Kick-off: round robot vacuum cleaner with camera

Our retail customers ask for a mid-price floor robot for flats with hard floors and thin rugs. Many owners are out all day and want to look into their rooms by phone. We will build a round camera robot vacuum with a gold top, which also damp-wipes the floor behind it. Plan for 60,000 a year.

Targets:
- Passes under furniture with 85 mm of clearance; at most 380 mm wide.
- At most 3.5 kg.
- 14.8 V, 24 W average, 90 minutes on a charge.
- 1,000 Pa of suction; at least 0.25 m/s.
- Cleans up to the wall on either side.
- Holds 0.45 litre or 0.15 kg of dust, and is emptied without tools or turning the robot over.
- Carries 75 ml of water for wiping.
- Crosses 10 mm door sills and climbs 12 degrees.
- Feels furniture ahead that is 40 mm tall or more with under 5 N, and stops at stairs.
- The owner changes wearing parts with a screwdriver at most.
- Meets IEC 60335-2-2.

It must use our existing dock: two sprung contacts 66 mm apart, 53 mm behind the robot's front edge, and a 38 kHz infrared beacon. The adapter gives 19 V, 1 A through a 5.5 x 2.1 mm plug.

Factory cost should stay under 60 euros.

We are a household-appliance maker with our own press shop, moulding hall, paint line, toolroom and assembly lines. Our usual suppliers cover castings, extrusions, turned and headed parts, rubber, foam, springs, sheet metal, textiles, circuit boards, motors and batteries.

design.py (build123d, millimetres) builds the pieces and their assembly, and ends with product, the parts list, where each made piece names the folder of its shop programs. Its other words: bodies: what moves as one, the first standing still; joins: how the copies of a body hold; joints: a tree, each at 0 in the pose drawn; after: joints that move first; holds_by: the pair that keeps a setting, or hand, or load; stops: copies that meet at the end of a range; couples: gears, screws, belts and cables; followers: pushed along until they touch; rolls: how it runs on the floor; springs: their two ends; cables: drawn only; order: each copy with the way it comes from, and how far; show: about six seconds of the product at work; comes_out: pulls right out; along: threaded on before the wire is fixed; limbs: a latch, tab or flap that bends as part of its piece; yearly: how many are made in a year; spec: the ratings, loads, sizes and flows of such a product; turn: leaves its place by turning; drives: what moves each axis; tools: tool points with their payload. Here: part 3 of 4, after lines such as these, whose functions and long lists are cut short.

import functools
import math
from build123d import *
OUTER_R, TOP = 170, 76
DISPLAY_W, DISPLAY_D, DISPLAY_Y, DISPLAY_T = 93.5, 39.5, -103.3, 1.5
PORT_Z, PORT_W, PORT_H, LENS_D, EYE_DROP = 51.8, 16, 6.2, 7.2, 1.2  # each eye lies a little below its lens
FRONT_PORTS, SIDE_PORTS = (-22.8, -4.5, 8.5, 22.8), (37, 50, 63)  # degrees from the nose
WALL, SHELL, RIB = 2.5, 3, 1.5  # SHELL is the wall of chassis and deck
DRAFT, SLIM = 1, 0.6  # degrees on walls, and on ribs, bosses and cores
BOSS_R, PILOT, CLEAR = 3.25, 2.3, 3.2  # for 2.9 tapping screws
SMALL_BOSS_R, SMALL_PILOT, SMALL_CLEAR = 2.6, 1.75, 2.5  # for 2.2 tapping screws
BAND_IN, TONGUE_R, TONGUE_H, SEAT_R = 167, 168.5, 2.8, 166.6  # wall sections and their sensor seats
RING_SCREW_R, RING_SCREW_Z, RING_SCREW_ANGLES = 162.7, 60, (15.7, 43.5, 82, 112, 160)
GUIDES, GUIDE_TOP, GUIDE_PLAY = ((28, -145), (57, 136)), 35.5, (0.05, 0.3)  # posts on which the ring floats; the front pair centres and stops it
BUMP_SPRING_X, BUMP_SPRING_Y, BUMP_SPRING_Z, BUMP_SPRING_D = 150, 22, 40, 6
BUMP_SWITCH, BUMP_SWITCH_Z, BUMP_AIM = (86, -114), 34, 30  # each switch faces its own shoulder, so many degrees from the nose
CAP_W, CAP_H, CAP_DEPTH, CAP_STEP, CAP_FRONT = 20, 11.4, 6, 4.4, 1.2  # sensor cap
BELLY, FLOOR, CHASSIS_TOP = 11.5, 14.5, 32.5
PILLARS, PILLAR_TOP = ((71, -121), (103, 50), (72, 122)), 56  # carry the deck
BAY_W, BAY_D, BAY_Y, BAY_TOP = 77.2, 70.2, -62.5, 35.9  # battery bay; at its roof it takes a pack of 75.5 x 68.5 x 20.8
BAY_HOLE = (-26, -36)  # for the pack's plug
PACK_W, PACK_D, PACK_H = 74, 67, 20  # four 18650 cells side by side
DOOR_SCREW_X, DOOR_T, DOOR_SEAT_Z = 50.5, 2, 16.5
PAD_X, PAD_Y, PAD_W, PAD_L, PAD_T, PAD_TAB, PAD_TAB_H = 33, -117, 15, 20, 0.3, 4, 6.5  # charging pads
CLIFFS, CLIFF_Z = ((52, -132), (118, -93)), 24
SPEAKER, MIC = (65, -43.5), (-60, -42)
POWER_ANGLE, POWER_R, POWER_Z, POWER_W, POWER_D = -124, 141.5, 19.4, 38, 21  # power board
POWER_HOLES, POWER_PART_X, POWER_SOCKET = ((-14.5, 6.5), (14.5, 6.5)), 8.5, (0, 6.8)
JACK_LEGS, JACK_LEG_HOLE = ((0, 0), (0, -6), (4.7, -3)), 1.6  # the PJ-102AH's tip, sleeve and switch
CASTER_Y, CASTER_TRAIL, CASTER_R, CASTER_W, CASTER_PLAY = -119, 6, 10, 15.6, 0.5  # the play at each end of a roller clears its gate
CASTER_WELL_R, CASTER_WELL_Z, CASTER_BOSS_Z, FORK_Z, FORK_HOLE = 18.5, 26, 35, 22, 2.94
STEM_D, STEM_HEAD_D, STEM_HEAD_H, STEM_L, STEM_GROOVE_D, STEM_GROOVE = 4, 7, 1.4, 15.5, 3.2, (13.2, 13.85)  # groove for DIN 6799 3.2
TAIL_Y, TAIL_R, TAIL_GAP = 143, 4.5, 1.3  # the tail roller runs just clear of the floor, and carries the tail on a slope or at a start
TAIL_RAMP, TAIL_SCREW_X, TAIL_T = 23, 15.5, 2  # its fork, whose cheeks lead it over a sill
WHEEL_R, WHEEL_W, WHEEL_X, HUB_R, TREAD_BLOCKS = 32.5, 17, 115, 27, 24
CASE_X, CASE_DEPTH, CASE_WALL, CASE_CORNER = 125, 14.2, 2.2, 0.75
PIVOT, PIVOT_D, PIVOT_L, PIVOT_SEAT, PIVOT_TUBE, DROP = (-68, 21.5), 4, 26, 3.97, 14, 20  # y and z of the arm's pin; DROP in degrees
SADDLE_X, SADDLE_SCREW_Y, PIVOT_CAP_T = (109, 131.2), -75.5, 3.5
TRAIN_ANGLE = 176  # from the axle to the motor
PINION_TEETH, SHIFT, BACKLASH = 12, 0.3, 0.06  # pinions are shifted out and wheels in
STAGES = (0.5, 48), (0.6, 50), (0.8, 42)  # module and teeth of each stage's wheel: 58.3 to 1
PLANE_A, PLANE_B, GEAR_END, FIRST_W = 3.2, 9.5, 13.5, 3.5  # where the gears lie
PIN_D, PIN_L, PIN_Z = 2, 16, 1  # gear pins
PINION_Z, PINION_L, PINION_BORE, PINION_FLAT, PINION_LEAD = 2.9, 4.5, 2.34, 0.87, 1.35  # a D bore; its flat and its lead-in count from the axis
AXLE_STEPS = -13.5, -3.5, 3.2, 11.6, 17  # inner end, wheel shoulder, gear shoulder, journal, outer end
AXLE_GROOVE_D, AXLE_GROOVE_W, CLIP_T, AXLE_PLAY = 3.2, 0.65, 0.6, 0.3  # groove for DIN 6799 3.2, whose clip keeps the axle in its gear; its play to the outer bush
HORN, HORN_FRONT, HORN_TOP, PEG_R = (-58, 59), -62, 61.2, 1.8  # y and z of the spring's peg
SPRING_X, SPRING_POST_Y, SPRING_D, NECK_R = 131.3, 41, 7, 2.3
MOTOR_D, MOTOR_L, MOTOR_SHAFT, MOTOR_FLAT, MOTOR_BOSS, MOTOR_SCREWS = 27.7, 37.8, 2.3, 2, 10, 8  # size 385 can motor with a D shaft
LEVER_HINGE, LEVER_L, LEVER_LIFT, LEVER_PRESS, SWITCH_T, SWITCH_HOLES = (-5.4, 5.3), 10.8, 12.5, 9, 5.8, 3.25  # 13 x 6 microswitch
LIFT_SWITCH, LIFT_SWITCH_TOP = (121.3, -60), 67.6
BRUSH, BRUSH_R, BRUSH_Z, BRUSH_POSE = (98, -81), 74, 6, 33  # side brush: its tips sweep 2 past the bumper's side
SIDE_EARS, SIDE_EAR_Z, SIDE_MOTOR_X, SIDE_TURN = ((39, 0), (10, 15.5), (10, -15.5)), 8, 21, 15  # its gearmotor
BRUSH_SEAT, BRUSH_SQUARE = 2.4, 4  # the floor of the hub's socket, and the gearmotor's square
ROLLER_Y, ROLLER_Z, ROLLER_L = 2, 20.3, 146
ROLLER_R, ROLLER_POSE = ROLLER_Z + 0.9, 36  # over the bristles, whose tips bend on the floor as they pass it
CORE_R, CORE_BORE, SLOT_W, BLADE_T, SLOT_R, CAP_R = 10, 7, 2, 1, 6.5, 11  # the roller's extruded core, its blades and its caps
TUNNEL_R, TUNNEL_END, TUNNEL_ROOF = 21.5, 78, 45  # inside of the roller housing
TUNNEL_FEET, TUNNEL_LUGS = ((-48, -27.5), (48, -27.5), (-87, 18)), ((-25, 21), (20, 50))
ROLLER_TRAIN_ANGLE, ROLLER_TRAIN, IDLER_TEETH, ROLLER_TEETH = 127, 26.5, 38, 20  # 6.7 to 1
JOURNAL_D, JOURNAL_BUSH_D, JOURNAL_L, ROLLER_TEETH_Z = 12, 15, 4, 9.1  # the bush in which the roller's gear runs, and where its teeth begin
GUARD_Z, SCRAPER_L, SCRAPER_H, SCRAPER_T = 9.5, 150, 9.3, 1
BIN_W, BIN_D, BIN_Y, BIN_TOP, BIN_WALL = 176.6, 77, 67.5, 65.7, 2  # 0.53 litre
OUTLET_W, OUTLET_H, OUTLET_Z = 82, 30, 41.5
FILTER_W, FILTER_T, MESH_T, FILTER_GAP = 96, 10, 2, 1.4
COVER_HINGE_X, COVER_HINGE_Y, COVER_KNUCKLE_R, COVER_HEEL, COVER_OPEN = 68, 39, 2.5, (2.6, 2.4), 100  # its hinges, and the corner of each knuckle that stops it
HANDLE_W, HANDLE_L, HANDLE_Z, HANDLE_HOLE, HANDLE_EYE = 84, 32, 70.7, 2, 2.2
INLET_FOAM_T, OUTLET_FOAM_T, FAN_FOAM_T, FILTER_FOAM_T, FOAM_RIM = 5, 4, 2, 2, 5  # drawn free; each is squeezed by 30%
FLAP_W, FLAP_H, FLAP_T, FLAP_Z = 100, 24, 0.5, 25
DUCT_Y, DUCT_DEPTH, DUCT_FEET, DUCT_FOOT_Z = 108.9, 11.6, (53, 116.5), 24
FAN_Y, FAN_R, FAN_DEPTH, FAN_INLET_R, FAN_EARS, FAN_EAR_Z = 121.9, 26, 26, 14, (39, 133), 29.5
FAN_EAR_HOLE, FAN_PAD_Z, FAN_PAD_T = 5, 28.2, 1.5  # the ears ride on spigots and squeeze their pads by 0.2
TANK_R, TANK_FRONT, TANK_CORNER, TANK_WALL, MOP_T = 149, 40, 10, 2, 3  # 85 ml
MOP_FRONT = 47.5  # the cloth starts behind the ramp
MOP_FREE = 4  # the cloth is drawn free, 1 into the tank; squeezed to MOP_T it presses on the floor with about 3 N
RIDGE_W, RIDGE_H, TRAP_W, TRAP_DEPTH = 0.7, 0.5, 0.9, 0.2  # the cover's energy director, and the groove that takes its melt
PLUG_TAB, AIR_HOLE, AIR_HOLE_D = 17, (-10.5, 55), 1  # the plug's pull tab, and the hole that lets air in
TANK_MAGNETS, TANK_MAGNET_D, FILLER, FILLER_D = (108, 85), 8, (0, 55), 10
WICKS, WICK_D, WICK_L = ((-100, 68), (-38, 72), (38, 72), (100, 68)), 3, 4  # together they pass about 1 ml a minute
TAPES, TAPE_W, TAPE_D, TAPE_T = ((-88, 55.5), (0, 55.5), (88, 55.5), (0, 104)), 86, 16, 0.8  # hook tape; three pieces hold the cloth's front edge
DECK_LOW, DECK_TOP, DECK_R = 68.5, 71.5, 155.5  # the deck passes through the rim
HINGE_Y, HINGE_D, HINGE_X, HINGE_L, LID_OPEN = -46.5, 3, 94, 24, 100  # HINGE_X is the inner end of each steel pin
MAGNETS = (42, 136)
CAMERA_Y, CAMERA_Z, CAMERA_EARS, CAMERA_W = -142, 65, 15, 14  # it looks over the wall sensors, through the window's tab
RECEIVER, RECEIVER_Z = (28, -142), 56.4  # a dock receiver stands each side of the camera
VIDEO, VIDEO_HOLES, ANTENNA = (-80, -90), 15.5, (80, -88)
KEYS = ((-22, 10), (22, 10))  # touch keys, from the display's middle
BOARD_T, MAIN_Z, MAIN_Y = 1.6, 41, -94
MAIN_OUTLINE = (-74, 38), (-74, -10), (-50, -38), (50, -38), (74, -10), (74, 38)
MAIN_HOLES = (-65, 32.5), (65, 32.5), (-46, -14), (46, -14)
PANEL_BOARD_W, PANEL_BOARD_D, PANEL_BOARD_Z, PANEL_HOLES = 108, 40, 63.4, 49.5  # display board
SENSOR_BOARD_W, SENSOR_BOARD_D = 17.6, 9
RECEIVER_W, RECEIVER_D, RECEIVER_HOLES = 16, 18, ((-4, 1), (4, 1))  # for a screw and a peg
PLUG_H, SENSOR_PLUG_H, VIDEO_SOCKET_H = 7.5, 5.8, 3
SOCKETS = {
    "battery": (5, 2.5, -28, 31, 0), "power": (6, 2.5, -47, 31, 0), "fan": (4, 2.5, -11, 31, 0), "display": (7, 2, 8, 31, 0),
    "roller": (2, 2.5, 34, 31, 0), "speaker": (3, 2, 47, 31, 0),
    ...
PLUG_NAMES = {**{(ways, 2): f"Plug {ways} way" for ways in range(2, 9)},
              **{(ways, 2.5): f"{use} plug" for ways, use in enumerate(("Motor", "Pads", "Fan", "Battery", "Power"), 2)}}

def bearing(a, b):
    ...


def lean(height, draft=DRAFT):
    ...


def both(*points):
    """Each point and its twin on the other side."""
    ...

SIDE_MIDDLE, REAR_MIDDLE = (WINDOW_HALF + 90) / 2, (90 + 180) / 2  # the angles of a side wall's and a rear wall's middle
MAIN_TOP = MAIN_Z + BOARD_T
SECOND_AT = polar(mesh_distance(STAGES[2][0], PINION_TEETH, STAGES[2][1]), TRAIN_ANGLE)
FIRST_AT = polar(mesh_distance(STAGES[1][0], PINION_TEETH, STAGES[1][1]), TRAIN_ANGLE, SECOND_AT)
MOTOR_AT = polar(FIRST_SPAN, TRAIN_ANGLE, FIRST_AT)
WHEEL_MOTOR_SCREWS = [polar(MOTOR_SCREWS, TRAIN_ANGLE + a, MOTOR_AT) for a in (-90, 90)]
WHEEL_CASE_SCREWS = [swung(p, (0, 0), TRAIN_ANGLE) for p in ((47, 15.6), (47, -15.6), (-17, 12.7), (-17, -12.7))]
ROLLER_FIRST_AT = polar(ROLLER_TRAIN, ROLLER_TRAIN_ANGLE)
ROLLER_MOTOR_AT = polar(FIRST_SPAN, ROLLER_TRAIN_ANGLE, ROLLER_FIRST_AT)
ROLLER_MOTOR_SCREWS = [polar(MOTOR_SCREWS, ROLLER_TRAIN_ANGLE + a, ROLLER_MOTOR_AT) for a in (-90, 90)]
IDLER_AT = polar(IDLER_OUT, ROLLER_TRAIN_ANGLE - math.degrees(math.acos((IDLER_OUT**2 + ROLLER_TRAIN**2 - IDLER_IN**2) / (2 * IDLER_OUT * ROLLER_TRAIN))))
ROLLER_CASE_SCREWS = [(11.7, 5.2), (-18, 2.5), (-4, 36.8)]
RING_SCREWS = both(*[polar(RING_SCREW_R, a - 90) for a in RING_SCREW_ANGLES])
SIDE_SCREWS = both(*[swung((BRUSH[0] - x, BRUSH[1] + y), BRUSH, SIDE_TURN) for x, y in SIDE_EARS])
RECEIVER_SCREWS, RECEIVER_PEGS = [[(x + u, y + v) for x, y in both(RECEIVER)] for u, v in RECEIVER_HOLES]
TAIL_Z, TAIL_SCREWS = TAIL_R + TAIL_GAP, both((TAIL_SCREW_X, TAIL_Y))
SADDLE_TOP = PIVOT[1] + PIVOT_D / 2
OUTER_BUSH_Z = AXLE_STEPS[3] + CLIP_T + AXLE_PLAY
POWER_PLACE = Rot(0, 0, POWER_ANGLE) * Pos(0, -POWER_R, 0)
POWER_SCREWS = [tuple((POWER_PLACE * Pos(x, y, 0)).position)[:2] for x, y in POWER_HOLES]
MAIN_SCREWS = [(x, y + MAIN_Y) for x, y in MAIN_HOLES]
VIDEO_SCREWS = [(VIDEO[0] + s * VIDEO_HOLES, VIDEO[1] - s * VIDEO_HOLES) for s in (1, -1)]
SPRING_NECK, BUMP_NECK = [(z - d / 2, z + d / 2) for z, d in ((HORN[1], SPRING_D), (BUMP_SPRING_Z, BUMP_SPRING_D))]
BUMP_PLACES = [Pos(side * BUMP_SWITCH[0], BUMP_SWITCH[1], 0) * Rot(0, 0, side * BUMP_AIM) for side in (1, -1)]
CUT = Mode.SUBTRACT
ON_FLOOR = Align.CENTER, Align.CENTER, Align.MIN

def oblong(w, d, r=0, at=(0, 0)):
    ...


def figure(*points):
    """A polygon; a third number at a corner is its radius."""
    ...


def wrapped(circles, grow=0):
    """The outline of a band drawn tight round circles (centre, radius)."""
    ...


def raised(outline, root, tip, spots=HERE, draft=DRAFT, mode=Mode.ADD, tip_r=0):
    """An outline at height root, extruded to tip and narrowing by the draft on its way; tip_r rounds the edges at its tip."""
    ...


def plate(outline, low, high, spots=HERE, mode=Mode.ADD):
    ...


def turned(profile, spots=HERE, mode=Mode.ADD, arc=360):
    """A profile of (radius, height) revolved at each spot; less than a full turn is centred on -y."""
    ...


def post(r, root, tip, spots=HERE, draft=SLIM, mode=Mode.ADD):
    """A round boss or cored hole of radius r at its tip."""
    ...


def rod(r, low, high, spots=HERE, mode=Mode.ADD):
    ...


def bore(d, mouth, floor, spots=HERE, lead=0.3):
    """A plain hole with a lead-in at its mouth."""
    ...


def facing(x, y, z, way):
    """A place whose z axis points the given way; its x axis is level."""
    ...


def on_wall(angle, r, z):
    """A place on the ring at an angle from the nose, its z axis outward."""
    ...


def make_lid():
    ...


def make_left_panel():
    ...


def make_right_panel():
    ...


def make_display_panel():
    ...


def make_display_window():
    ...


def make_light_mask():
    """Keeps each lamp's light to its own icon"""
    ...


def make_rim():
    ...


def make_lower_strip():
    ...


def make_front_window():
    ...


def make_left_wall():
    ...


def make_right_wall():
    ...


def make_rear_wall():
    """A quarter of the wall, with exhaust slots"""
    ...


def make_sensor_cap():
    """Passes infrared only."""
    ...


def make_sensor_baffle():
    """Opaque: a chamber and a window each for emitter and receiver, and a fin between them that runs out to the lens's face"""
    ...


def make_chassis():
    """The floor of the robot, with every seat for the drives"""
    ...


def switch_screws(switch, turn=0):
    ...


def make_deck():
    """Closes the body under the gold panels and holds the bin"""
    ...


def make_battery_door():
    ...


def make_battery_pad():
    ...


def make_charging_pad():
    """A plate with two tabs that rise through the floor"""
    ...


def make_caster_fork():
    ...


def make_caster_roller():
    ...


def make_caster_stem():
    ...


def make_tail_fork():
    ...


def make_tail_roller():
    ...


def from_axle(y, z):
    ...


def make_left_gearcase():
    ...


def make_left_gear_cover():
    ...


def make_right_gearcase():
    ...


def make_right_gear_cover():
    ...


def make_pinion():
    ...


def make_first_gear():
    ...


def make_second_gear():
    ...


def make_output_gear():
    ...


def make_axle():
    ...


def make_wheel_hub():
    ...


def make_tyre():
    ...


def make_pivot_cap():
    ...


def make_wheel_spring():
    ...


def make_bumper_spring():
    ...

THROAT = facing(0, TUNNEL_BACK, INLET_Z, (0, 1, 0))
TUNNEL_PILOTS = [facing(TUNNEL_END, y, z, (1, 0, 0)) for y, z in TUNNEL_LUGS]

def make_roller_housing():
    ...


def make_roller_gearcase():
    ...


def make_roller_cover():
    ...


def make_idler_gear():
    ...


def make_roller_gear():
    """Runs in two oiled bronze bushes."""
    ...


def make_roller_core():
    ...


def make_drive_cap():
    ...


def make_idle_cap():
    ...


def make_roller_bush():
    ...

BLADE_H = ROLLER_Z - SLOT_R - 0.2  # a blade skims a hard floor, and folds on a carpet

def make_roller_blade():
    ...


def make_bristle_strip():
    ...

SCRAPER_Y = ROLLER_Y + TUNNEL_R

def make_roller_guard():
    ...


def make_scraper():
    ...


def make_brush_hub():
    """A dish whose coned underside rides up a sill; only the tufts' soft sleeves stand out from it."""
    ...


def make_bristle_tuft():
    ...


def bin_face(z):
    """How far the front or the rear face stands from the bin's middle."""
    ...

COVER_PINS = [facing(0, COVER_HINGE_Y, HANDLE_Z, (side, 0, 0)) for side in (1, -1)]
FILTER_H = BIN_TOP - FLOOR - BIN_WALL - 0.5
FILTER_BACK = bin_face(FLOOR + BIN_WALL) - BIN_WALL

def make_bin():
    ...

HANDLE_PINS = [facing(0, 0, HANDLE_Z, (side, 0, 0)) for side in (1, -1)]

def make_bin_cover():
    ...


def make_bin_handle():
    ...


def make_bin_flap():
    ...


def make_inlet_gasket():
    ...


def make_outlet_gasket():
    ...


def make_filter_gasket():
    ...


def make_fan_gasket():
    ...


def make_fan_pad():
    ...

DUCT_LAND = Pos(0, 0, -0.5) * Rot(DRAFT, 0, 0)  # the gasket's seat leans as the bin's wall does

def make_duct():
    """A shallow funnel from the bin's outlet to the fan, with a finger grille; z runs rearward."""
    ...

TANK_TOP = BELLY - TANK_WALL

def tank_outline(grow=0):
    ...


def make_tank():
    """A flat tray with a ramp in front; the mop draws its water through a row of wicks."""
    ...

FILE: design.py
def make_tank_cover():
    """Drawn as moulded, with the ridge whose tip the horn melts into the tray's rim."""
    pegs, dish = both(PILLARS[1]), (FILLER[0] + PLUG_TAB + 1, FILLER[1])
    recess = [(FILLER, FILLER_D / 2 + 3), (AIR_HOLE, 2.5), (dish, 7.5)]
    with BuildPart() as ridge:
        raised(tank_outline((RIDGE_W - TANK_WALL) / 2), TANK_TOP, TANK_TOP - RIDGE_H, draft=30)
        raised(tank_outline((-RIDGE_W - TANK_WALL) / 2), TANK_TOP, TANK_TOP - RIDGE_H, draft=-30, mode=CUT)
    with BuildPart() as cover:
        plate(tank_outline(), TANK_TOP, BELLY)
        plate(tank_outline(-TANK_WALL - 0.15), TANK_TOP - 1.2, TANK_TOP)  # a lip inside the tray
        plate(tank_outline(-TANK_WALL - 1.4), TANK_TOP - 1.2, TANK_TOP, mode=CUT)
        rod(TANK_MAGNET_D / 2 + RIB, TANK_TOP - 1.2, TANK_TOP, both(TANK_MAGNETS))
        rod(TANK_MAGNET_D / 2 + 0.03, BELLY - 2, BELLY, both(TANK_MAGNETS), CUT)
        turned([(0, BELLY), (3.35, BELLY), (3.3, BELLY + 3), (2.5, BELLY + 4), (0, BELLY + 4)], pegs)  # locate in the chassis's pillars
        post(1.6, TANK_TOP, BELLY + 2.3, pegs, mode=CUT)
        add(ridge.part)
        plate(wrapped(recess, 1.5), TANK_TOP - 1.2, TANK_TOP)
        rod(8.5, TANK_TOP - 2.6, TANK_TOP, [dish])
        plate(wrapped(recess), BELLY - 1.2, BELLY, mode=CUT)
        rod(7, BELLY - 2.8, BELLY, [dish], CUT)  # a fingertip gets under the plug's tab
        rod(AIR_HOLE_D / 2, TANK_TOP - 1.2, BELLY, [AIR_HOLE], CUT)
        bore(FILLER_D, BELLY - 1.2, TANK_TOP - 1.2, [FILLER])
    return cover.part


def make_tank_plug():
    r = FILLER_D / 2
    with BuildPart() as plug:
        turned([(0, 1), (r + 2, 1), (r + 2, 0), (r + 0.15, 0), (r + 0.15, -2), (r + 0.4, -2.4), (r - 0.2, -3.4), (r - 1.3, -3.4), (r - 1.4, -0.4), (0, -0.4)])
        plate(oblong(PLUG_TAB, 8, 3, (PLUG_TAB / 2, 0)), 0, 1)
    return plug.part


def make_mop():
    with BuildPart() as cloth:
        plate(tank_outline(), 0, MOP_FREE)
        plate(oblong(4 * TANK_R, 2 * TANK_R, at=(0, MOP_FRONT + TANK_R)), -1, MOP_FREE + 1, mode=Mode.INTERSECT)
    return cloth.part


def make_hook_tape():
    with BuildPart() as tape:
        plate(oblong(TAPE_W, TAPE_D, 1), 0, TAPE_T)
    return tape.part


def board(outline, holes, d):
    with BuildPart() as bare:
        plate(outline, 0, BOARD_T)
        if holes:
            rod(d / 2, 0, BOARD_T, holes, CUT)
    return bare.part


def make_main_board():
    return board(figure(*MAIN_OUTLINE), MAIN_HOLES, CLEAR)


def make_display_board():
    return board(oblong(PANEL_BOARD_W, PANEL_BOARD_D), both((PANEL_HOLES, 0)), SMALL_CLEAR)


def make_power_board():
    with BuildPart() as bare:
        add(board(oblong(POWER_W, POWER_D), POWER_HOLES, SMALL_CLEAR))
        rod(JACK_LEG_HOLE / 2, 0, BOARD_T, [(POWER_PART_X + x, y) for x, y in JACK_LEGS], CUT)
    return bare.part


def make_sensor_board():
    return board(oblong(SENSOR_BOARD_W, SENSOR_BOARD_D), [], 0)


def make_receiver_board():
    return board(oblong(RECEIVER_W, RECEIVER_D), RECEIVER_HOLES, SMALL_CLEAR)


def make_screw(d, length, head_d, head_h, point):
    """A pan head screw with a cross recess."""
    with BuildPart() as screw:
        turned([(0, -length), (d / 2 - point * 0.5, -length), (d / 2, point - length), (d / 2, 0), (head_d / 2, 0), (head_d / 2, 0.58 * head_h), (0.33 * head_d, head_h), (0, head_h)])
        plate(oblong(0.5 * head_d, 0.12 * head_d), 0.46 * head_h, head_h, [Rot(0, 0, 0), Rot(0, 0, 90)], CUT)
    return screw.part


def make_ring(inner, outer, length, edge=0):
    """A washer, bush, pin or magnet."""
    with BuildPart() as ring:
        Cylinder(outer / 2, length, align=ON_FLOOR)
        if inner:
            Cylinder(inner / 2, length, align=ON_FLOOR, mode=CUT)
        if edge:
            chamfer(ring.edges().filter_by(GeomType.CIRCLE), edge)
    return ring.part


def make_grooved_pin(d, length, start, span):
    """A pin with three grooves over a span of its length; the ridges beside them bite into a hole of the pin's own size."""
    with BuildPart() as pin:
        Cylinder(d / 2, length, align=ON_FLOOR)
        chamfer(pin.edges().filter_by(GeomType.CIRCLE), d / 10)
        with BuildSketch(Plane.XY.offset(start + d / 8)):
            for side in (-17, 17):
                with PolarLocations(0.43 * d + 0.07, 3, start_angle=side):
                    Circle(0.07 * d)
        extrude(amount=span - d / 4)
        with BuildSketch(Plane.XY.offset(start + d / 8)):
            with PolarLocations(d / 2, 3):
                Rectangle(d / 10, d / 10, rotation=45)
        extrude(amount=span - d / 4, mode=CUT)
    return pin.part


def make_clip():
    with BuildPart() as clip:
        rod(3.25, 0, CLIP_T)
        rod(STEM_GROOVE_D / 2, 0, CLIP_T, mode=CUT)
        plate(oblong(4, 2.7, at=(2, 0)), 0, CLIP_T, mode=CUT)
    return clip.part


def make_motor(encoder):
    with BuildPart() as motor:
        r = MOTOR_D / 2
        turned([(0, 2), (MOTOR_BOSS / 2, 2), (MOTOR_BOSS / 2, 0), (r - 0.9, 0), (r, -0.9), (r, 5.5 - MOTOR_L), (r - 0.5, 5.5 - MOTOR_L), (r - 0.5, -MOTOR_L), (5, -MOTOR_L), (5, -MOTOR_L - 2), (0, -MOTOR_L - 2)])
        plate(oblong(0.4, 2.8), -MOTOR_L - (2 if encoder else 5), -MOTOR_L, both((9, 0)))  # terminals
        plate(oblong(9, 2), -29, -26, [(0, r), (0, -r)], CUT)  # vents
        if encoder:
            rod(12.5, -MOTOR_L - 3.2, -MOTOR_L - 2)  # Hall board
            plate(oblong(3, 4), -MOTOR_L - 6.5, -MOTOR_L - 3, [Rot(0, 0, a) * Pos(9.2, 0, 0) for a in (0, -90)])
            rod(MOTOR_SHAFT / 2 + 0.03, -MOTOR_L - 4, 2, mode=CUT)
        else:
            rod(MOTOR_SHAFT / 2 + 0.03, -3, 2, mode=CUT)
        rod(1.25, -6, 0, both((MOTOR_SCREWS, 0)), CUT)
    return motor.part


def make_rotor(encoder):
    with BuildPart() as rotor:
        turned([(0, -MOTOR_L - 6 if encoder else -2.9), (MOTOR_SHAFT / 2, -MOTOR_L - 6 if encoder else -2.9), (MOTOR_SHAFT / 2, 11.8), (MOTOR_SHAFT / 2 - 0.2, 12), (0, 12)])
        plate(oblong(2, MOTOR_SHAFT, at=(MOTOR_FLAT - MOTOR_SHAFT / 2 + 1, 0)), PINION_Z, 12, mode=CUT)
        if encoder:
            rod(7, -MOTOR_L - 6.3, -MOTOR_L - 3.6)  # magnet disc
    return rotor.part


def make_brush_gearmotor():
    with BuildPart() as unit:
        plate(wrapped([((0, 0), 8.4), ((SIDE_MOTOR_X, 0), 14)]), 0, 10.5)
        for ear in SIDE_EARS:
            plate(wrapped([(ear, 3.4), ((min(ear[0], SIDE_MOTOR_X), 0), 5)]), SIDE_EAR_Z, 10.5)
        rod(12.2, 10.5, 23, [(SIDE_MOTOR_X, 0)])
        rod(5.5, -WALL, 0)
        rod(3.05, -WALL, 8, mode=CUT)
        rod(CLEAR / 2, 0, 11, SIDE_EARS, CUT)
    return unit.part


def make_brush_shaft():
    with BuildPart() as shaft:
        end = BRUSH_Z + BRUSH_SEAT - FLOOR
        rod(3, end + 3.2, 7.9)
        plate(oblong(BRUSH_SQUARE, BRUSH_SQUARE), end, 0)
        rod(SMALL_PILOT / 2, end, end + 6.5, mode=CUT)
    return shaft.part

def make_fan_housing():
    """z runs rearward from the inlet; the outlet blows to the side."""
    ear = FAN_EAR_Z - OUTLET_Z
    with BuildPart() as fan:
        rod(FAN_R, 0, FAN_DEPTH)
        plate(oblong(32, 18, at=(16, FAN_R - 9)), 0, FAN_DEPTH)
        plate(oblong(2 * FAN_EARS[0] + 9, WALL, at=(0, ear + WALL / 2)), FAN_EARS[1] - FAN_Y - 4.5, FAN_EARS[1] - FAN_Y + 4.5)
        rod(FAN_R - RIB, RIB, FAN_DEPTH - RIB, mode=CUT)
        plate(oblong(34, 15, at=(17, FAN_R - 9.2)), RIB, FAN_DEPTH - RIB, mode=CUT)
        rod(FAN_INLET_R, 0, RIB, mode=CUT)
        rod(10, 15, FAN_DEPTH - RIB)  # stator and bearings
        rod(1.53, 15, 23, mode=CUT)
        rod(FAN_EAR_HOLE / 2, -3, 3, [Pos(x, y, FAN_EARS[1] - FAN_Y) * Rot(90, 0, 0) for x, y in both((FAN_EARS[0], ear + 1))], CUT)
    return fan.part


def make_fan_impeller():
    with BuildPart() as impeller:
        turned([(0, 11), (6, 11), (11.5, 13), (21.5, 13), (21.5, 14.5), (11.5, 14.5), (11.5, 23), (10.5, 23), (10.5, 14.5), (1.5, 14.5), (1.5, 22.9), (0, 22.9)])
        plate(oblong(10, 1), 3, 13.5, [Rot(0, 0, 40 * k) * Pos(16.5, 0, 0) * Rot(0, 0, 40) for k in range(9)])
    return impeller.part


def make_switch():
    with BuildPart() as case:
        plate(oblong(12.8, 6.5, 0.4, (0, 1.75)), -SWITCH_T / 2, SWITCH_T / 2)
        plate(oblong(0.5, 3.6), -0.6, 0.6, [(x, -3.2) for x in (-5.08, 0, 5.08)])
        rod(1, -3, 3, both((SWITCH_HOLES, 0)), CUT)
        rod(0.65, -1.7, 1.7, [LEVER_HINGE], CUT)
        plate(oblong(2.5, 5.6, at=(-1.5, 5)), -0.85, 0.85, mode=CUT)
    return case.part


def make_switch_lever():
    """About its hinge, lying along x."""
    with BuildPart() as lever:
        rod(0.6, -1.6, 1.6)
        plate(oblong(LEVER_L, 0.3, at=(LEVER_L / 2, 0)), -1.6, 1.6)
        plate(oblong(1.4, 1.8, at=(3.9, -0.9)), -0.7, 0.7)  # plunger
    return lever.part


ROCKER_AXIS = -13.2, 5.5


def make_rocker_housing():
    with BuildPart() as housing:
        plate(oblong(14, 12.5, at=(0, -7.5)), 0, 11)
        plate(oblong(11.6, 8, at=(0, -13.5)), 1.6, 9.4, mode=CUT)
        rod(0.8, 0.5, 10.5, [(0, ROCKER_AXIS[0] + 1)], CUT)
    return housing.part


def make_rocker():
    y = ROCKER_AXIS[0] + 1
    with BuildPart() as rocker:
        plate(figure((-5, y + 1), (5, y + 1), (5, y - 4.2), (0, y - 3), (-5, y - 2.4)), 1.8, 9.2)
        rod(0.75, 0.6, 10.4, [(0, y)])
    return rocker.part


def make_jack():
    with BuildPart() as jack:
        plate(oblong(9, 14.5, at=(0, -6.5)), 0, 11)
        turned([(1, -1), (3.2, -1), (3.2, 9.5), (1, 9.5)], [facing(0, -13.75, 6.5, (0, 1, 0))], CUT)
    return jack.part


def make_plug(ways, pitch):
    """A keyed socket with its plug in it."""
    with BuildPart() as plug:
        plate(oblong(pitch * (ways + 1), 2.25 * pitch), 0, 6)
        plate(oblong(pitch * (ways + 0.6), 1.6 * pitch), 6, PLUG_H)
        plate(oblong(pitch * (ways - 1), 0.6, at=(0, 1.125 * pitch)), 2, 6, mode=CUT)
    return plug.part


def make_sensor_plug():
    """A keyed JST SH socket of four ways with its plug in it."""
    with BuildPart() as plug:
        plate(oblong(6, 2.9), 0, 4.3)
        plate(oblong(5, 2.2), 4.3, SENSOR_PLUG_H)
        plate(oblong(3, 0.6, at=(0, 1.45)), 2, 4.3, mode=CUT)
    return plug.part


def make_battery():
    with BuildPart() as pack:
        plate(oblong(PACK_W, PACK_H, 9.2), -PACK_D / 2, PACK_D / 2, [facing(0, 0, PACK_H / 2, (0, 1, 0))])
        plate(oblong(15, 5.6), PACK_H - 2, PACK_H + PLUG_H, [(BAY_HOLE[0], BAY_HOLE[1] - BAY_Y)])  # its keyed socket with the lead's plug in it
    return pack.part


def make_speaker():
    with BuildPart() as speaker:
        turned([(0, 1.6), (12, 0.6), (12, 0), (14, 0), (14, 1.4), (11, 2.6), (6.75, 2.6), (6.75, 5), (0, 5)])
    return speaker.part


def make_camera():
    """A lens head on a bracket with two ears; the origin is on the lens's axis, between the ears."""
    ears = PANEL_BOARD_Z - CAMERA_Z
    with BuildPart() as camera:
        plate(oblong(2 * CAMERA_EARS + 7, 8, 2), ears, ears + BOARD_T)
        plate(oblong(CAMERA_W, 9), -6, 6)
        turned([(0, 4), (4.5, 4), (4.5, 9), (5.5, 9), (5.5, 13), (4, 13), (3, 12), (0, 12.4)], [facing(0, 0, 0, (0, -1, 0))])
        rod(SMALL_CLEAR / 2, -6, 6, both((CAMERA_EARS, 0)), CUT)
    return camera.part


VIDEO_SOCKETS = {"mic": (-8, 8), "main": (2, -4), "camera": (6, -14)}


def make_video_module():
    with BuildPart() as module:
        plate(oblong(38, 38, 2), 0, BOARD_T)
        plate(oblong(14, 15, at=(-9, -9)), -1.9, 0)  # card slot
        plate(oblong(12, 13, at=(9, 9)), -2.4, 0)  # radio
        plate(oblong(13, 13), BOARD_T, BOARD_T + 1.4)  # processor
        plate(oblong(6, 3), -VIDEO_SOCKET_H, 0, list(VIDEO_SOCKETS.values()))  # keyed sockets, with their plugs
        rod(SMALL_CLEAR / 2, 0, BOARD_T, [(x - VIDEO[0], y - VIDEO[1]) for x, y in VIDEO_SCREWS], CUT)
    return module.part


def make_antenna():
    with BuildPart() as antenna:
        plate(oblong(40, 10, 1), -0.6, 0)
    return antenna.part


def make_filter():
    """A frame with pleats; y is its thickness."""
    with BuildPart() as element:
        plate(oblong(FILTER_W, FILTER_T), 0, FILTER_H)
        plate(figure((-1.8, FILTER_T / 2), (1.8, FILTER_T / 2), (0, 1 - FILTER_T / 2)), FOAM_RIM, FILTER_H - FOAM_RIM, [(4.5 * k, 0) for k in range(-9, 10)], CUT)
    return element.part


def make_mesh():
    with BuildPart() as screen:
        plate(oblong(FILTER_W, MESH_T), 0, FILTER_H)
        plate(oblong(27, 3, at=(0, -1)), 3, FILTER_H - 3, [(x, 0) for x in (-30, 0, 30)], CUT)
    return screen.part


# ---- Where things stand
SIDES = 1, -1
DOWN = Rot(180, 0, 0)


def meshed(turn, teeth, at, other_teeth, other_at):
    """How a gear is turned so that it meshes with one that is turned by turn."""
    line = bearing(at, other_at)
    return line + 180 + 180 / other_teeth - (turn - line) * teeth / other_teeth


SECOND_TURN = meshed(0, STAGES[2][1], (0, 0), PINION_TEETH, SECOND_AT)
FIRST_TURN = meshed(SECOND_TURN, STAGES[1][1], SECOND_AT, PINION_TEETH, FIRST_AT)
PINION_TURN = meshed(FIRST_TURN, STAGES[0][1], FIRST_AT, PINION_TEETH, MOTOR_AT)
IDLER_TURN = meshed(ROLLER_POSE, ROLLER_TEETH, (0, 0), IDLER_TEETH, IDLER_AT)
ROLLER_FIRST_TURN = meshed(IDLER_TURN, IDLER_TEETH, IDLER_AT, PINION_TEETH, ROLLER_FIRST_AT)
ROLLER_PINION_TURN = meshed(ROLLER_FIRST_TURN, STAGES[0][1], ROLLER_FIRST_AT, PINION_TEETH, ROLLER_MOTOR_AT)


def in_arm(side, at=(0, 0), z=0, turn=0):
    """A place in a wheel's gearcase."""
    return facing(side * (CASE_X + z), at[0], WHEEL_R + at[1], (side, 0, 0)) * Rot(0, 0, turn if side > 0 else 180 - turn)


def in_roller(at=(0, 0), z=0, turn=0):
    """A place in the roller's gearcase."""
    return facing(TUNNEL_END + z, ROLLER_Y + at[0], ROLLER_Z + at[1], (1, 0, 0)) * Rot(0, 0, turn)


def standing(spots, z):
    return [Pos(x, y, z) for x, y in spots]


def hanging(spots, z):
    return [Pos(x, y, z) * DOWN for x, y in spots]


PORT_ANGLES = sorted([*FRONT_PORTS, *SIDE_PORTS, *[-a for a in SIDE_PORTS]])
SENSORS = [on_wall(a, SEAT_R, PORT_Z) for a in PORT_ANGLES] + [Pos(x, y, CLIFF_Z) * Rot(0, 0, bearing((0, 0), (x, y)) + 90) * DOWN for x, y in both(*CLIFFS)]
SWITCH_SEATS = [place * Pos(0, 0, BUMP_SWITCH_Z + SWITCH_T / 2) for place in BUMP_PLACES] + standing(both(LIFT_SWITCH), LIFT_SWITCH_TOP - SWITCH_T / 2)
SWITCHES = [seat * (DOWN if seat.position.X > 0 else Rot(0, 0, 180)) for seat in SWITCH_SEATS]
SENSOR_PLUGS = [place * Pos(0, 0, -CAP_STEP - BOARD_T) * DOWN for place in SENSORS]
LEVERS = [place * Pos(*LEVER_HINGE, 0) * Rot(0, 0, LEVER_LIFT) for place in SWITCHES]
BRUSH_DRIVES = [Pos(side * BRUSH[0], BRUSH[1], FLOOR) * Rot(0, 0, 180 + SIDE_TURN if side > 0 else -SIDE_TURN) for side in SIDES]
BRUSH_TURNS = [Pos(side * BRUSH[0], BRUSH[1], 0) * Rot(0, 0, side * BRUSH_POSE) for side in SIDES]
SPRING_SCREWS = standing(both((SPRING_X, SPRING_POST_Y)), SPRING_NECK[1]) + standing(both((BUMP_SPRING_X, -BUMP_SPRING_Y), (BUMP_SPRING_X, BUMP_SPRING_Y)), BUMP_NECK[1])
ROLLER_PLACE = Pos(0, ROLLER_Y, ROLLER_Z) * Rot(ROLLER_POSE, 0, 0)
ROLLER_AXIS = ROLLER_PLACE * facing(0, 0, 0, (1, 0, 0))
FAN_PLACE = facing(0, FAN_Y, OUTLET_Z, (0, 1, 0))
POWER_TOP = POWER_PLACE * Pos(0, 0, POWER_Z + BOARD_T)
FLAP_PLACE = Pos(0, BIN_Y - bin_face(FLAP_Z) + BIN_WALL, FLAP_Z) * Rot(DRAFT, 0, 0) * facing(0, 0, 0, (0, 1, 0))
BIN_PLACE = Pos(0, BIN_Y, 0)
FILTER_PLACE = Pos(0, BIN_Y + FILTER_BACK, FLOOR + BIN_WALL) * Rot(-DRAFT, 0, 0) * Pos(0, -FILTER_GAP, 0)  # its rear face, parallel to the bin's wall
DUCT_PLACE = facing(0, DUCT_Y, OUTLET_Z, (0, 1, 0))
CASTER_PLACE = Pos(0, CASTER_Y, 0)
CASTER_AXLE = facing(0, CASTER_Y + CASTER_TRAIL, CASTER_R, (1, 0, 0))
TAIL_AXLE = facing(0, TAIL_Y, TAIL_Z, (1, 0, 0))
PACK_PADS = [Pos(0, BAY_Y, BAY_TOP) * DOWN] + [
    Pos(0, BAY_Y, FLOOR + PACK_H / 2) * Rot(0, 0, 90 * k) * Pos(0, size / 2 - lean(FLOOR + PACK_H / 2 - BELLY), 0) * Rot(90 + DRAFT, 0, 0) for k, size in enumerate((BAY_D, BAY_W) * 2)]


def sockets(ways, pitch):
    return [Pos(x, y + MAIN_Y, MAIN_TOP) * Rot(0, 0, turn) for *size, x, y, turn in SOCKETS.values() if size == [ways, pitch]]


if __name__ == "__main__":
    screw, small_screw, short_screw = make_screw(2.9, 9.5, 5.5, 2.4, 2.3), make_screw(2.2, 9.5, 4.2, 1.8, 1.75), make_screw(2.2, 6.5, 4.2, 1.8, 1.75)
    motor_screw, hub_screw = make_screw(2.5, 5, 5, 2.1, 0.3), make_screw(2.5, 8, 5, 2.1, 0.3)
    rear_wall, cap, sensor_board, pad = make_rear_wall(), make_sensor_cap(), make_sensor_board(), make_charging_pad()
    pinion, first_gear, second_gear, output_gear = make_pinion(), make_first_gear(), make_second_gear(), make_output_gear()
    axle, hub, tyre, pivot_cap, wheel_spring, bumper_spring = make_axle(), make_wheel_hub(), make_tyre(), make_pivot_cap(), make_wheel_spring(), make_bumper_spring()
    wheel_motor, wheel_rotor, gearmotor, brush_shaft = make_motor(True), make_rotor(True), make_brush_gearmotor(), make_brush_shaft()
    brush_hub, tuft, blade, bristles, fan_pad = make_brush_hub(), make_bristle_tuft(), make_roller_blade(), make_bristle_strip(), make_fan_pad()
    tape, tank_magnet, hinge_pin, switch_screw = make_hook_tape(), make_ring(0, TANK_MAGNET_D, 2, 0.2), make_ring(0, HINGE_D, HINGE_L, 0.4), make_screw(1.7, 9.5, 3.2, 1.4, 1.35)
    gear_pin, pivot_pin, handle_pin = make_ring(0, PIN_D, PIN_L, 0.2), make_grooved_pin(PIVOT_D, PIVOT_L, PIVOT_L / 4, PIVOT_L / 2), make_grooved_pin(HANDLE_HOLE, 8, 4, 4)
    inner_bush, outer_bush, magnet = make_ring(6, 9, 5, 0.2), make_ring(4, 8, 4, 0.2), make_ring(0, 6, 2, 0.2)
    baffle, sensor_plug, receiver_board, wick, caster_pin = make_sensor_baffle(), make_sensor_plug(), make_receiver_board(), make_ring(0, WICK_D, WICK_L), make_grooved_pin(3, 22, 18.7, 3.3)
    hook_washer, guide_washer, fan_washer, switch, lever = make_ring(2.7, 6, 0.5), make_ring(3.2, 12, 0.8), make_ring(3.2, 9, 0.8), make_switch(), make_switch_lever()
    plugs = {size: make_plug(*size) for size in PLUG_NAMES}
    battery_pad, key_spring, clip = make_battery_pad(), make_ring(5.2, 6, TOP - DISPLAY_T - PANEL_BOARD_Z - BOARD_T), make_clip()
    assembly = Compound(children=[
        make_chassis(),  # Chassis-1
        make_deck(),  # Deck-1
        make_lid(),  # Lid-1
        *[facing(side * HINGE_X, HINGE_Y, DECK_TOP, (side, 0, 0)) * hinge_pin for side in SIDES],  # Hinge pin
        make_left_panel(),  # Left panel-1
        make_right_panel(),  # Right panel-1
        make_display_panel(),  # Display panel-1
        Pos(0, DISPLAY_Y, TOP - DISPLAY_T) * make_display_window(),  # Display window-1
        Pos(0, DISPLAY_Y, PANEL_BOARD_Z + BOARD_T) * make_light_mask(),  # Light mask-1
        *[place * magnet for place in standing(both(MAGNETS), DECK_TOP - 2.1) + standing(both(MAGNETS), DECK_TOP + 0.1)],  # Magnet
        *[place * screw for place in hanging(both(*PILLARS), PILLAR_TOP - WALL)],  # Deck screw
        make_rim(),  # Rim-1
        make_lower_strip(),  # Lower strip-1
        make_front_window(),  # Front window-1
        Rot(0, 0, SIDE_MIDDLE) * make_left_wall(),  # Left wall-1
        Rot(0, 0, -SIDE_MIDDLE) * make_right_wall(),  # Right wall-1
        *[Rot(0, 0, side * REAR_MIDDLE) * rear_wall for side in SIDES],  # Rear wall
        *[place * small_screw for place in hanging(RING_SCREWS, RING_SCREW_Z - 2)],  # Ring screw
        *[place * cap for place in SENSORS],  # Sensor cap
        *[place * Pos(0, 0, -CAP_STEP - BOARD_T) * sensor_board for place in SENSORS],  # Sensor board
        *[place * baffle for place in SENSORS],  # Sensor baffle
        *[place * sensor_plug for place in SENSOR_PLUGS],  # Sensor plug
        *[place * guide_washer for place in standing(both(*GUIDES), GUIDE_TOP)],  # Guide washer
        *[place * screw for place in standing(both(*GUIDES), GUIDE_TOP + 0.8)],  # Guide screw
        *[facing(side * BUMP_SPRING_X, NECK_R - BUMP_SPRING_Y, BUMP_SPRING_Z, (0, 1, 0)) * bumper_spring for side in SIDES],  # Bumper spring
        *[place * switch for place in SWITCHES],  # Microswitch
        *[place * lever for place in LEVERS],  # Microswitch lever
        *[place * switch_screw for place in standing(switch_screws(BUMP_SWITCH, BUMP_AIM), BUMP_SWITCH_Z + SWITCH_T) + hanging(switch_screws(LIFT_SWITCH), LIFT_SWITCH_TOP - SWITCH_T)],  # Switch screw
        in_arm(1) * make_left_gearcase(),  # Left gearcase-1
        in_arm(-1) * make_right_gearcase(),  # Right gearcase-1
        in_arm(1) * make_left_gear_cover(),  # Left gear cover-1
        in_arm(-1) * make_right_gear_cover(),  # Right gear cover-1
        *[in_arm(side, MOTOR_AT, 0, TRAIN_ANGLE - 90) * wheel_motor for side in SIDES],  # Wheel motor
        *[in_arm(side, MOTOR_AT, 0, PINION_TURN) * wheel_rotor for side in SIDES],  # Wheel rotor
        *[in_arm(side, MOTOR_AT, PINION_Z, PINION_TURN) * pinion for side in SIDES],  # Pinion
        *[in_arm(side, FIRST_AT, 0, FIRST_TURN) * first_gear for side in SIDES],  # First gear
        *[in_arm(side, SECOND_AT, 0, SECOND_TURN) * second_gear for side in SIDES],  # Second gear
        *[in_arm(side) * output_gear for side in SIDES],  # Output gear
        *[in_arm(side, at, PIN_Z) * gear_pin for side in SIDES for at in (FIRST_AT, SECOND_AT)],  # Gear pin
        *[in_arm(side, z=-2.5) * inner_bush for side in SIDES],  # Inner bush
        *[in_arm(side, z=OUTER_BUSH_Z) * outer_bush for side in SIDES],  # Outer bush
        *[in_arm(side) * axle for side in SIDES],  # Axle
        *[in_arm(side, z=AXLE_STEPS[3]) * clip for side in SIDES],  # Axle clip
        *[in_arm(side) * hub for side in SIDES],  # Wheel hub
        *[in_arm(side) * tyre for side in SIDES],  # Tyre
        *[in_arm(side, z=AXLE_STEPS[0] - 2) * DOWN * hub_screw for side in SIDES],  # Hub screw
        *[in_arm(side, at, WALL) * motor_screw for side in SIDES for at in WHEEL_MOTOR_SCREWS],  # Motor screw
        *[in_arm(side, at, CASE_DEPTH + WALL) * small_screw for side in SIDES for at in WHEEL_CASE_SCREWS],  # Gearcase screw
        *[in_arm(side, from_axle(*PIVOT), -PIVOT_TUBE - 4) * pivot_pin for side in SIDES],  # Pivot pin
        *[Pos(x, SADDLE_SCREW_Y, SADDLE_TOP) * pivot_cap for x, in both(*[(x,) for x in SADDLE_X])],  # Pivot cap
        *[Pos(x, SADDLE_SCREW_Y, SADDLE_TOP + PIVOT_CAP_T) * screw for x, in both(*[(x,) for x in SADDLE_X])],  # Pivot screw
        *[facing(side * SPRING_X, HORN[0] + PEG_R, HORN[1], (0, 1, 0)) * wheel_spring for side in SIDES],  # Wheel spring
        *[place * hook_washer for place in SPRING_SCREWS],  # Hook washer
        *[place * Pos(0, 0, 0.5) * short_screw for place in SPRING_SCREWS],  # Hook screw
        CASTER_PLACE * make_caster_fork(),  # Caster fork-1
        CASTER_PLACE * Pos(0, 0, FORK_Z) * make_caster_stem(),  # Caster stem-1
        CASTER_PLACE * Pos(0, 0, FORK_Z + STEM_GROOVE[0]) * clip,  # Caster clip-1
        CASTER_AXLE * make_caster_roller(),  # Caster roller-1
        *[axle_place * Pos(0, 0, -11) * caster_pin for axle_place in (CASTER_AXLE, TAIL_AXLE)],  # Caster pin
        Pos(0, TAIL_Y, 0) * make_tail_fork(),  # Tail fork-1
        TAIL_AXLE * make_tail_roller(),  # Tail roller-1
        *[place * short_screw for place in hanging(TAIL_SCREWS, BELLY - TAIL_T)],  # Tail screw
        *[place * gearmotor for place in BRUSH_DRIVES],  # Brush gearmotor
        *[place * Pos(0, 0, FLOOR) * brush_shaft for place in BRUSH_TURNS],  # Brush shaft
        *[place * screw for place in standing(SIDE_SCREWS, FLOOR + SIDE_EAR_Z + WALL)],  # Gearmotor screw
        *[place * Pos(0, 0, BRUSH_Z) * brush_hub for place in BRUSH_TURNS],  # Brush hub
        *[place * Pos(0, 0, BRUSH_Z) * Rot(0, 0, a) * tuft for place in BRUSH_TURNS for a in (0, 180)],  # Bristle tuft
        *[place * short_screw for place in hanging(both(BRUSH), BRUSH_Z + BRUSH_SEAT / 2)],  # Brush screw
        make_roller_housing(),  # Roller housing-1
        in_roller() * make_roller_gearcase(),  # Roller gearcase-1
        in_roller() * make_roller_cover(),  # Roller cover-1
        in_roller(ROLLER_MOTOR_AT, 0, ROLLER_TRAIN_ANGLE - 90) * make_motor(False),  # Roller motor-1
        in_roller(ROLLER_MOTOR_AT, 0, ROLLER_PINION_TURN) * make_rotor(False),  # Roller rotor-1
        in_roller(ROLLER_MOTOR_AT, PINION_Z, ROLLER_PINION_TURN) * pinion,  # Pinion-3
        in_roller(ROLLER_FIRST_AT, 0, ROLLER_FIRST_TURN) * first_gear,  # First gear-3
        in_roller(IDLER_AT, 0, IDLER_TURN) * make_idler_gear(),  # Idler gear-1
        in_roller(turn=ROLLER_POSE) * make_roller_gear(),  # Roller gear-1
        in_roller() * make_ring(JOURNAL_D, JOURNAL_BUSH_D, JOURNAL_L, 0.2),  # Journal bush-1
        in_roller(z=GEAR_END + 0.2) * outer_bush,  # Outer bush-3
        *[in_roller(at, PIN_Z) * gear_pin for at in (ROLLER_FIRST_AT, IDLER_AT)],  # Gear pin
        *[in_roller(at, WALL) * motor_screw for at in ROLLER_MOTOR_SCREWS],  # Motor screw
        *[in_roller(at, CASE_DEPTH + WALL) * small_screw for at in ROLLER_CASE_SCREWS],  # Gearcase screw
        *[place * Pos(0, 0, WALL) * small_screw for place in TUNNEL_PILOTS],  # Gearcase screw
        *[place * screw for place in hanging(TUNNEL_FEET, BELLY)],  # Housing screw
        ROLLER_AXIS * make_roller_core(),  # Roller core-1
        ROLLER_AXIS * Pos(0, 0, ROLLER_L / 2) * make_drive_cap(),  # Drive cap-1
        ROLLER_AXIS * DOWN * Pos(0, 0, ROLLER_L / 2) * make_idle_cap(),  # Idle cap-1
        facing(0.6 - TUNNEL_END, ROLLER_Y, ROLLER_Z, (-1, 0, 0)) * make_roller_bush(),  # Roller bush-1
        *[ROLLER_PLACE * Rot(a, 0, 0) * Pos(0, SLOT_R + BLADE_H / 2, -BLADE_T / 2) * blade for a in (0, 180)],  # Roller blade
        *[ROLLER_PLACE * Rot(a, 0, 0) * bristles for a in (0, 180)],  # Bristle strip
        make_roller_guard(),  # Roller guard-1
        facing(0, SCRAPER_Y - RIB / 2, GUARD_Z - SCRAPER_H / 2, (0, -1, 0)) * make_scraper(),  # Scraper-1
        BIN_PLACE * make_bin(),  # Bin-1
        BIN_PLACE * make_bin_cover(),  # Bin cover-1
        BIN_PLACE * make_bin_handle(),  # Bin handle-1
        *[BIN_PLACE * place * Pos(0, 0, HANDLE_W / 2 - 4.2) * handle_pin for place in HANDLE_PINS],  # Handle pin
        *[BIN_PLACE * place * Pos(0, 0, COVER_HINGE_X - 4) * handle_pin for place in COVER_PINS],  # Cover pin
        FLAP_PLACE * make_bin_flap(),  # Bin flap-1
        FILTER_PLACE * Pos(0, -FILTER_T / 2, 0) * make_filter(),  # Filter-1
        FILTER_PLACE * facing(0, 0, FILTER_H / 2, (0, 1, 0)) * make_filter_gasket(),  # Filter gasket-1
        FILTER_PLACE * Pos(0, -FILTER_T - MESH_T / 2, 0) * make_mesh(),  # Mesh-1
        Pos(0, 0.1, 0) * THROAT * Rot(-SLIM, 0, 0) * make_inlet_gasket(),  # Inlet gasket-1
        DUCT_PLACE * DUCT_LAND * DOWN * make_outlet_gasket(),  # Outlet gasket-1
        DUCT_PLACE * make_duct(),  # Duct-1
        facing(0, DUCT_Y + DUCT_DEPTH, OUTLET_Z, (0, 1, 0)) * make_fan_gasket(),  # Fan gasket-1
        *[place * screw for place in standing(both(DUCT_FEET), DUCT_FOOT_Z + WALL)],  # Duct screw
        FAN_PLACE * make_fan_housing(),  # Fan-1
        FAN_PLACE * make_fan_impeller(),  # Fan impeller-1
        *[place * fan_pad for place in standing(both(FAN_EARS), FAN_PAD_Z)],  # Fan pad
        *[place * fan_washer for place in standing(both(FAN_EARS), FAN_EAR_Z + WALL)],  # Fan washer
        *[place * screw for place in standing(both(FAN_EARS), FAN_EAR_Z + WALL + 0.8)],  # Fan screw
        make_tank(),  # Tank-1
        make_tank_cover(),  # Tank cover-1
        Pos(*FILLER, BELLY - 1.2) * make_tank_plug(),  # Tank plug-1
        *[place * tank_magnet for place in standing(both(TANK_MAGNETS), BELLY) + standing(both(TANK_MAGNETS), BELLY - 2)],  # Tank magnet
        *[place * tape for place in standing(TAPES, MOP_T)],  # Hook tape
        *[place * wick for place in standing(WICKS, MOP_T)],  # Wick
        make_mop(),  # Mop-1
        Pos(0, BAY_Y, FLOOR) * make_battery(),  # Battery-1
        *[place * battery_pad for place in PACK_PADS],  # Battery pad
        Pos(0, BAY_Y, 0) * make_battery_door(),  # Battery door-1
        *[place * screw for place in hanging(both((DOOR_SCREW_X, BAY_Y)), DOOR_SEAT_Z - WALL)],  # Door screw
        *[place * pad for place in standing(both((PAD_X, PAD_Y)), BELLY - PAD_T)],  # Charging pad
        Pos(0, MAIN_Y, MAIN_Z) * make_main_board(),  # Main board-1
        *[place * screw for place in standing(MAIN_SCREWS, MAIN_TOP)],  # Main board screw
        *[place * plugs[2, 2] for place in sockets(2, 2)],  # Plug 2 way
        *[place * plugs[3, 2] for place in sockets(3, 2)],  # Plug 3 way
        *[place * plugs[4, 2] for place in sockets(4, 2)],  # Plug 4 way
        *[place * plugs[5, 2] for place in sockets(5, 2)],  # Plug 5 way
        *[place * plugs[6, 2] for place in sockets(6, 2)],  # Plug 6 way
        *[place * plugs[7, 2] for place in sockets(7, 2)],  # Plug 7 way
        *[place * plugs[8, 2] for place in sockets(8, 2)],  # Plug 8 way
        *[place * plugs[2, 2.5] for place in sockets(2, 2.5)],  # Motor plug
        *[place * plugs[3, 2.5] for place in sockets(3, 2.5)],  # Pads plug
        *[place * plugs[4, 2.5] for place in sockets(4, 2.5)],  # Fan plug
        *[place * plugs[5, 2.5] for place in sockets(5, 2.5)],  # Battery plug
        *[place * plugs[6, 2.5] for place in sockets(6, 2.5)],  # Power plug
        POWER_TOP * Pos(*POWER_SOCKET, 0) * plugs[6, 2.5],  # Power plug-2
        POWER_PLACE * Pos(0, 0, POWER_Z) * make_power_board(),  # Power board-1
        POWER_TOP * Pos(-POWER_PART_X, 0, 0) * make_rocker_housing(),  # Main switch-1
        POWER_TOP * Pos(-POWER_PART_X, 0, 0) * make_rocker(),  # Main switch rocker-1
        POWER_TOP * Pos(POWER_PART_X, 0, 0) * make_jack(),  # Charging jack-1

        Pos(0, DISPLAY_Y, PANEL_BOARD_Z) * make_display_board(),  # Display board-1
        *[Pos(x, DISPLAY_Y + y, PANEL_BOARD_Z + BOARD_T) * key_spring for x, y in KEYS],  # Key spring
        Pos(0, CAMERA_Y, CAMERA_Z) * make_camera(),  # Camera-1
        Pos(*VIDEO, PANEL_BOARD_Z) * make_video_module(),  # Video module-1
        Pos(*ANTENNA, DECK_LOW) * make_antenna(),  # Antenna-1
        *[place * short_screw for place in standing(POWER_SCREWS, POWER_Z + BOARD_T)],  # Small board screw
        *[place * short_screw for place in hanging(both((PANEL_HOLES, DISPLAY_Y)) + VIDEO_SCREWS + both((CAMERA_EARS, CAMERA_Y)), PANEL_BOARD_Z)],  # Small board screw
        Pos(*SPEAKER, FLOOR + 1) * make_speaker(),  # Speaker-1
        Pos(*MIC, FLOOR) * make_ring(0, 6, 2.7, 0.2),  # Microphone-1
        *[place * receiver_board for place in standing(both(RECEIVER), RECEIVER_Z)],  # Receiver board
        *[place * short_screw for place in hanging(RECEIVER_SCREWS, RECEIVER_Z)],  # Small board screw
    ])


# ---- The product
def made(name, material, finish, **more):
    return {name: {"folder": name.lower().replace(" ", "_"), "material": material, "finish": finish, **more}}


def bought(name, what, material=None, finish=None, grams=None, **more):
    return {name: {"bought": what, **({"material": material, "finish": finish, "grams": grams} if material else {}), **more}}


def each(piece, first, last=None):
    """Copies first to last of a piece, or all up to first."""
    return [f"{piece}-{k}" for k in (range(first, last + 1) if last else range(1, first + 1))]


def point(place, x=0, y=0, z=0):
    return list((place * Pos(x, y, z)).position)


def heading(place, x=0, y=0, z=1):
    return list((place * Pos(x, y, z)).position - place.position)


def hinge(name, on, at, axis=(1, 0, 0), **more):
    return {"name": name, "type": "hinge", "on": on, "moves": name, "at": list(at), "axis": list(axis), **more}


def put(copies, way, travel=30):
    return {"put": [copies] if isinstance(copies, str) else copies, "from": list(way), "travel": travel}


def group(name, first, *steps):
    return {"group": name, "steps": [{"put": [first] if isinstance(first, str) else first}, *steps]}


def lead(d, colour, *corners):
    """A cable through corners (x, y, z), each rounded to over three diameters; a body's name before a corner holds from there on."""
    body, spots = "body", []
    for corner in corners:
        if isinstance(corner, str):
            body = corner
        else:
            spots.append((body, Vector(*corner)))
    legs = [b - a for (_, a), (_, b) in zip(spots, spots[1:])]
    through = [(*spots[0], legs[0].normalized())]
    for (body, corner), before, after in zip(spots[1:-1], legs, legs[1:]):
        reach = 3.1 * d * math.tan(math.radians(before.get_angle(after)) / 2)
        through += [(body, corner + way * leg.normalized() * reach, leg.normalized()) for way, leg in ((-1, before), (1, after))]
    through.append((*spots[-1], legs[-1].normalized()))
    return {"d": d, "finish": f"{colour} plastic", "through": [[body, list(at), list(way)] for body, at, way in through]}


def pair(d, colour, *corners):
    shifted = lambda way: [corner if isinstance(corner, str) else (corner[0] + way * d / 2, corner[1] + way * d / 2, corner[2]) for corner in corners]
    return [lead(d, colour, *shifted(1)), lead(d, "black", *shifted(-1))]


def from_socket(name, high=56.6):
    """The first two corners of a cable that leaves a socket of the main board."""
    x, y = SOCKETS[name][2:4]
    return (x, y + MAIN_Y, MAIN_TOP + PLUG_H), (x, y + MAIN_Y, high)


def behind_sensor(index, x, back=0, y=0):
    """A point behind a sensor's plug."""
    return point(SENSOR_PLUGS[index], x, y, SENSOR_PLUG_H + back)


def under_video(socket, low):
    """The last two corners of a cable that rises into a socket of the video module."""
    x, y = VIDEO[0] + VIDEO_SOCKETS[socket][0], VIDEO[1] + VIDEO_SOCKETS[socket][1]
    return (x, y, low), (x, y, PANEL_BOARD_Z - VIDEO_SOCKET_H)


UP, BELOW, REAR = (0, 0, 1), (0, 0, -1), (0, 1, 0)
GOLD, BLACK, GLOSS, GEAR_WHITE = "#e6c882 paint", "#1c1c1e plastic", "#0d0d0f plastic", "white plastic"
WHEEL_MOTOR = "brushed DC motor 385, 12 V, 6000 rpm, 0.4 A, stall 0.03 N m, D shaft, with Hall encoder"
ROLLER_MOTOR = "small brushed DC motor 385, 12 V, 9500 rpm, D shaft"  # 0.8 A at 0.008 N m
BRUSH_MOTOR = "geared DC motor for a side brush, 12 V 1.5 W, 50:1, 150 rpm, 0.04 N m"
FAN = "brushless suction motor with centrifugal fan and driver, 14.8 V 12 W, 18000 rpm, 1000 Pa"  # a fan of this size needs that speed for its suction
MICROSWITCH = "lever microswitch with solder tags, 12.8 x 6.5 x 5.8, 3 A"
MAIN_SWITCH = "right-angle rocker switch for boards, 1-pole, 6 A"
MOTOR_THREADS = [{"male": False, "d": 2.5, "pitch": 0.45, "from": [x, 0, 0], "to": [x, 0, -3]} for x in (-MOTOR_SCREWS, MOTOR_SCREWS)]
PLUGS = [copy for size, name in PLUG_NAMES.items() for copy in each(name, len(sockets(*size)))]
ARMS = ("left", "Left", 1, 1), ("right", "Right", -1, 2)  # name, pieces' name, side, number of the copies
LEVER_NAMES = "left bump lever", "right bump lever", "left lift lever", "right lift lever"
WALL_OF_PORT = ["Right wall-1"] * 3 + ["Front window-1"] * 4 + ["Left wall-1"] * 3


def wheel_module(name, title, side, n):
    out, inward = (side, 0, 0), (-side, 0, 0)
    return [
        group(f"{name} motor", [f"Wheel motor-{n}", f"Wheel rotor-{n}"], put(f"Pinion-{n}", out)),
        group(f"{name} cover", f"{title} gear cover-1", put(f"Outer bush-{n}", inward)),
        group(f"{name} wheel", f"Wheel hub-{n}", put(f"Tyre-{n}", out)),
        group(f"{name} module", f"{title} gearcase-1", put([f"Inner bush-{n}", f"Pivot pin-{n}"], inward, 40), put(each("Gear pin", 2 * n - 1, 2 * n), out),
              put(f"@{name} motor", inward), put(each("Motor screw", 2 * n - 1, 2 * n), out), put(f"Axle-{n}", out, 45), put([f"Output gear-{n}", f"First gear-{n}"], out),
              put(f"Axle clip-{n}", (0, -1, 0), 8), put(f"Second gear-{n}", out), put(f"@{name} cover", out), put(each("Gearcase screw", 4 * n - 3, 4 * n), out),
              put(f"@{name} wheel", inward), put(f"Hub screw-{n}", inward)),
        put(f"@{name} module", UP, 70),
    ]


def sensor_unit(k):
    return group(f"sensor {k + 1}", f"Sensor cap-{k + 1}", *[put(f"Sensor {part}-{k + 1}", heading(SENSORS[k], z=-1), 10) for part in ("baffle", "board", "plug")])
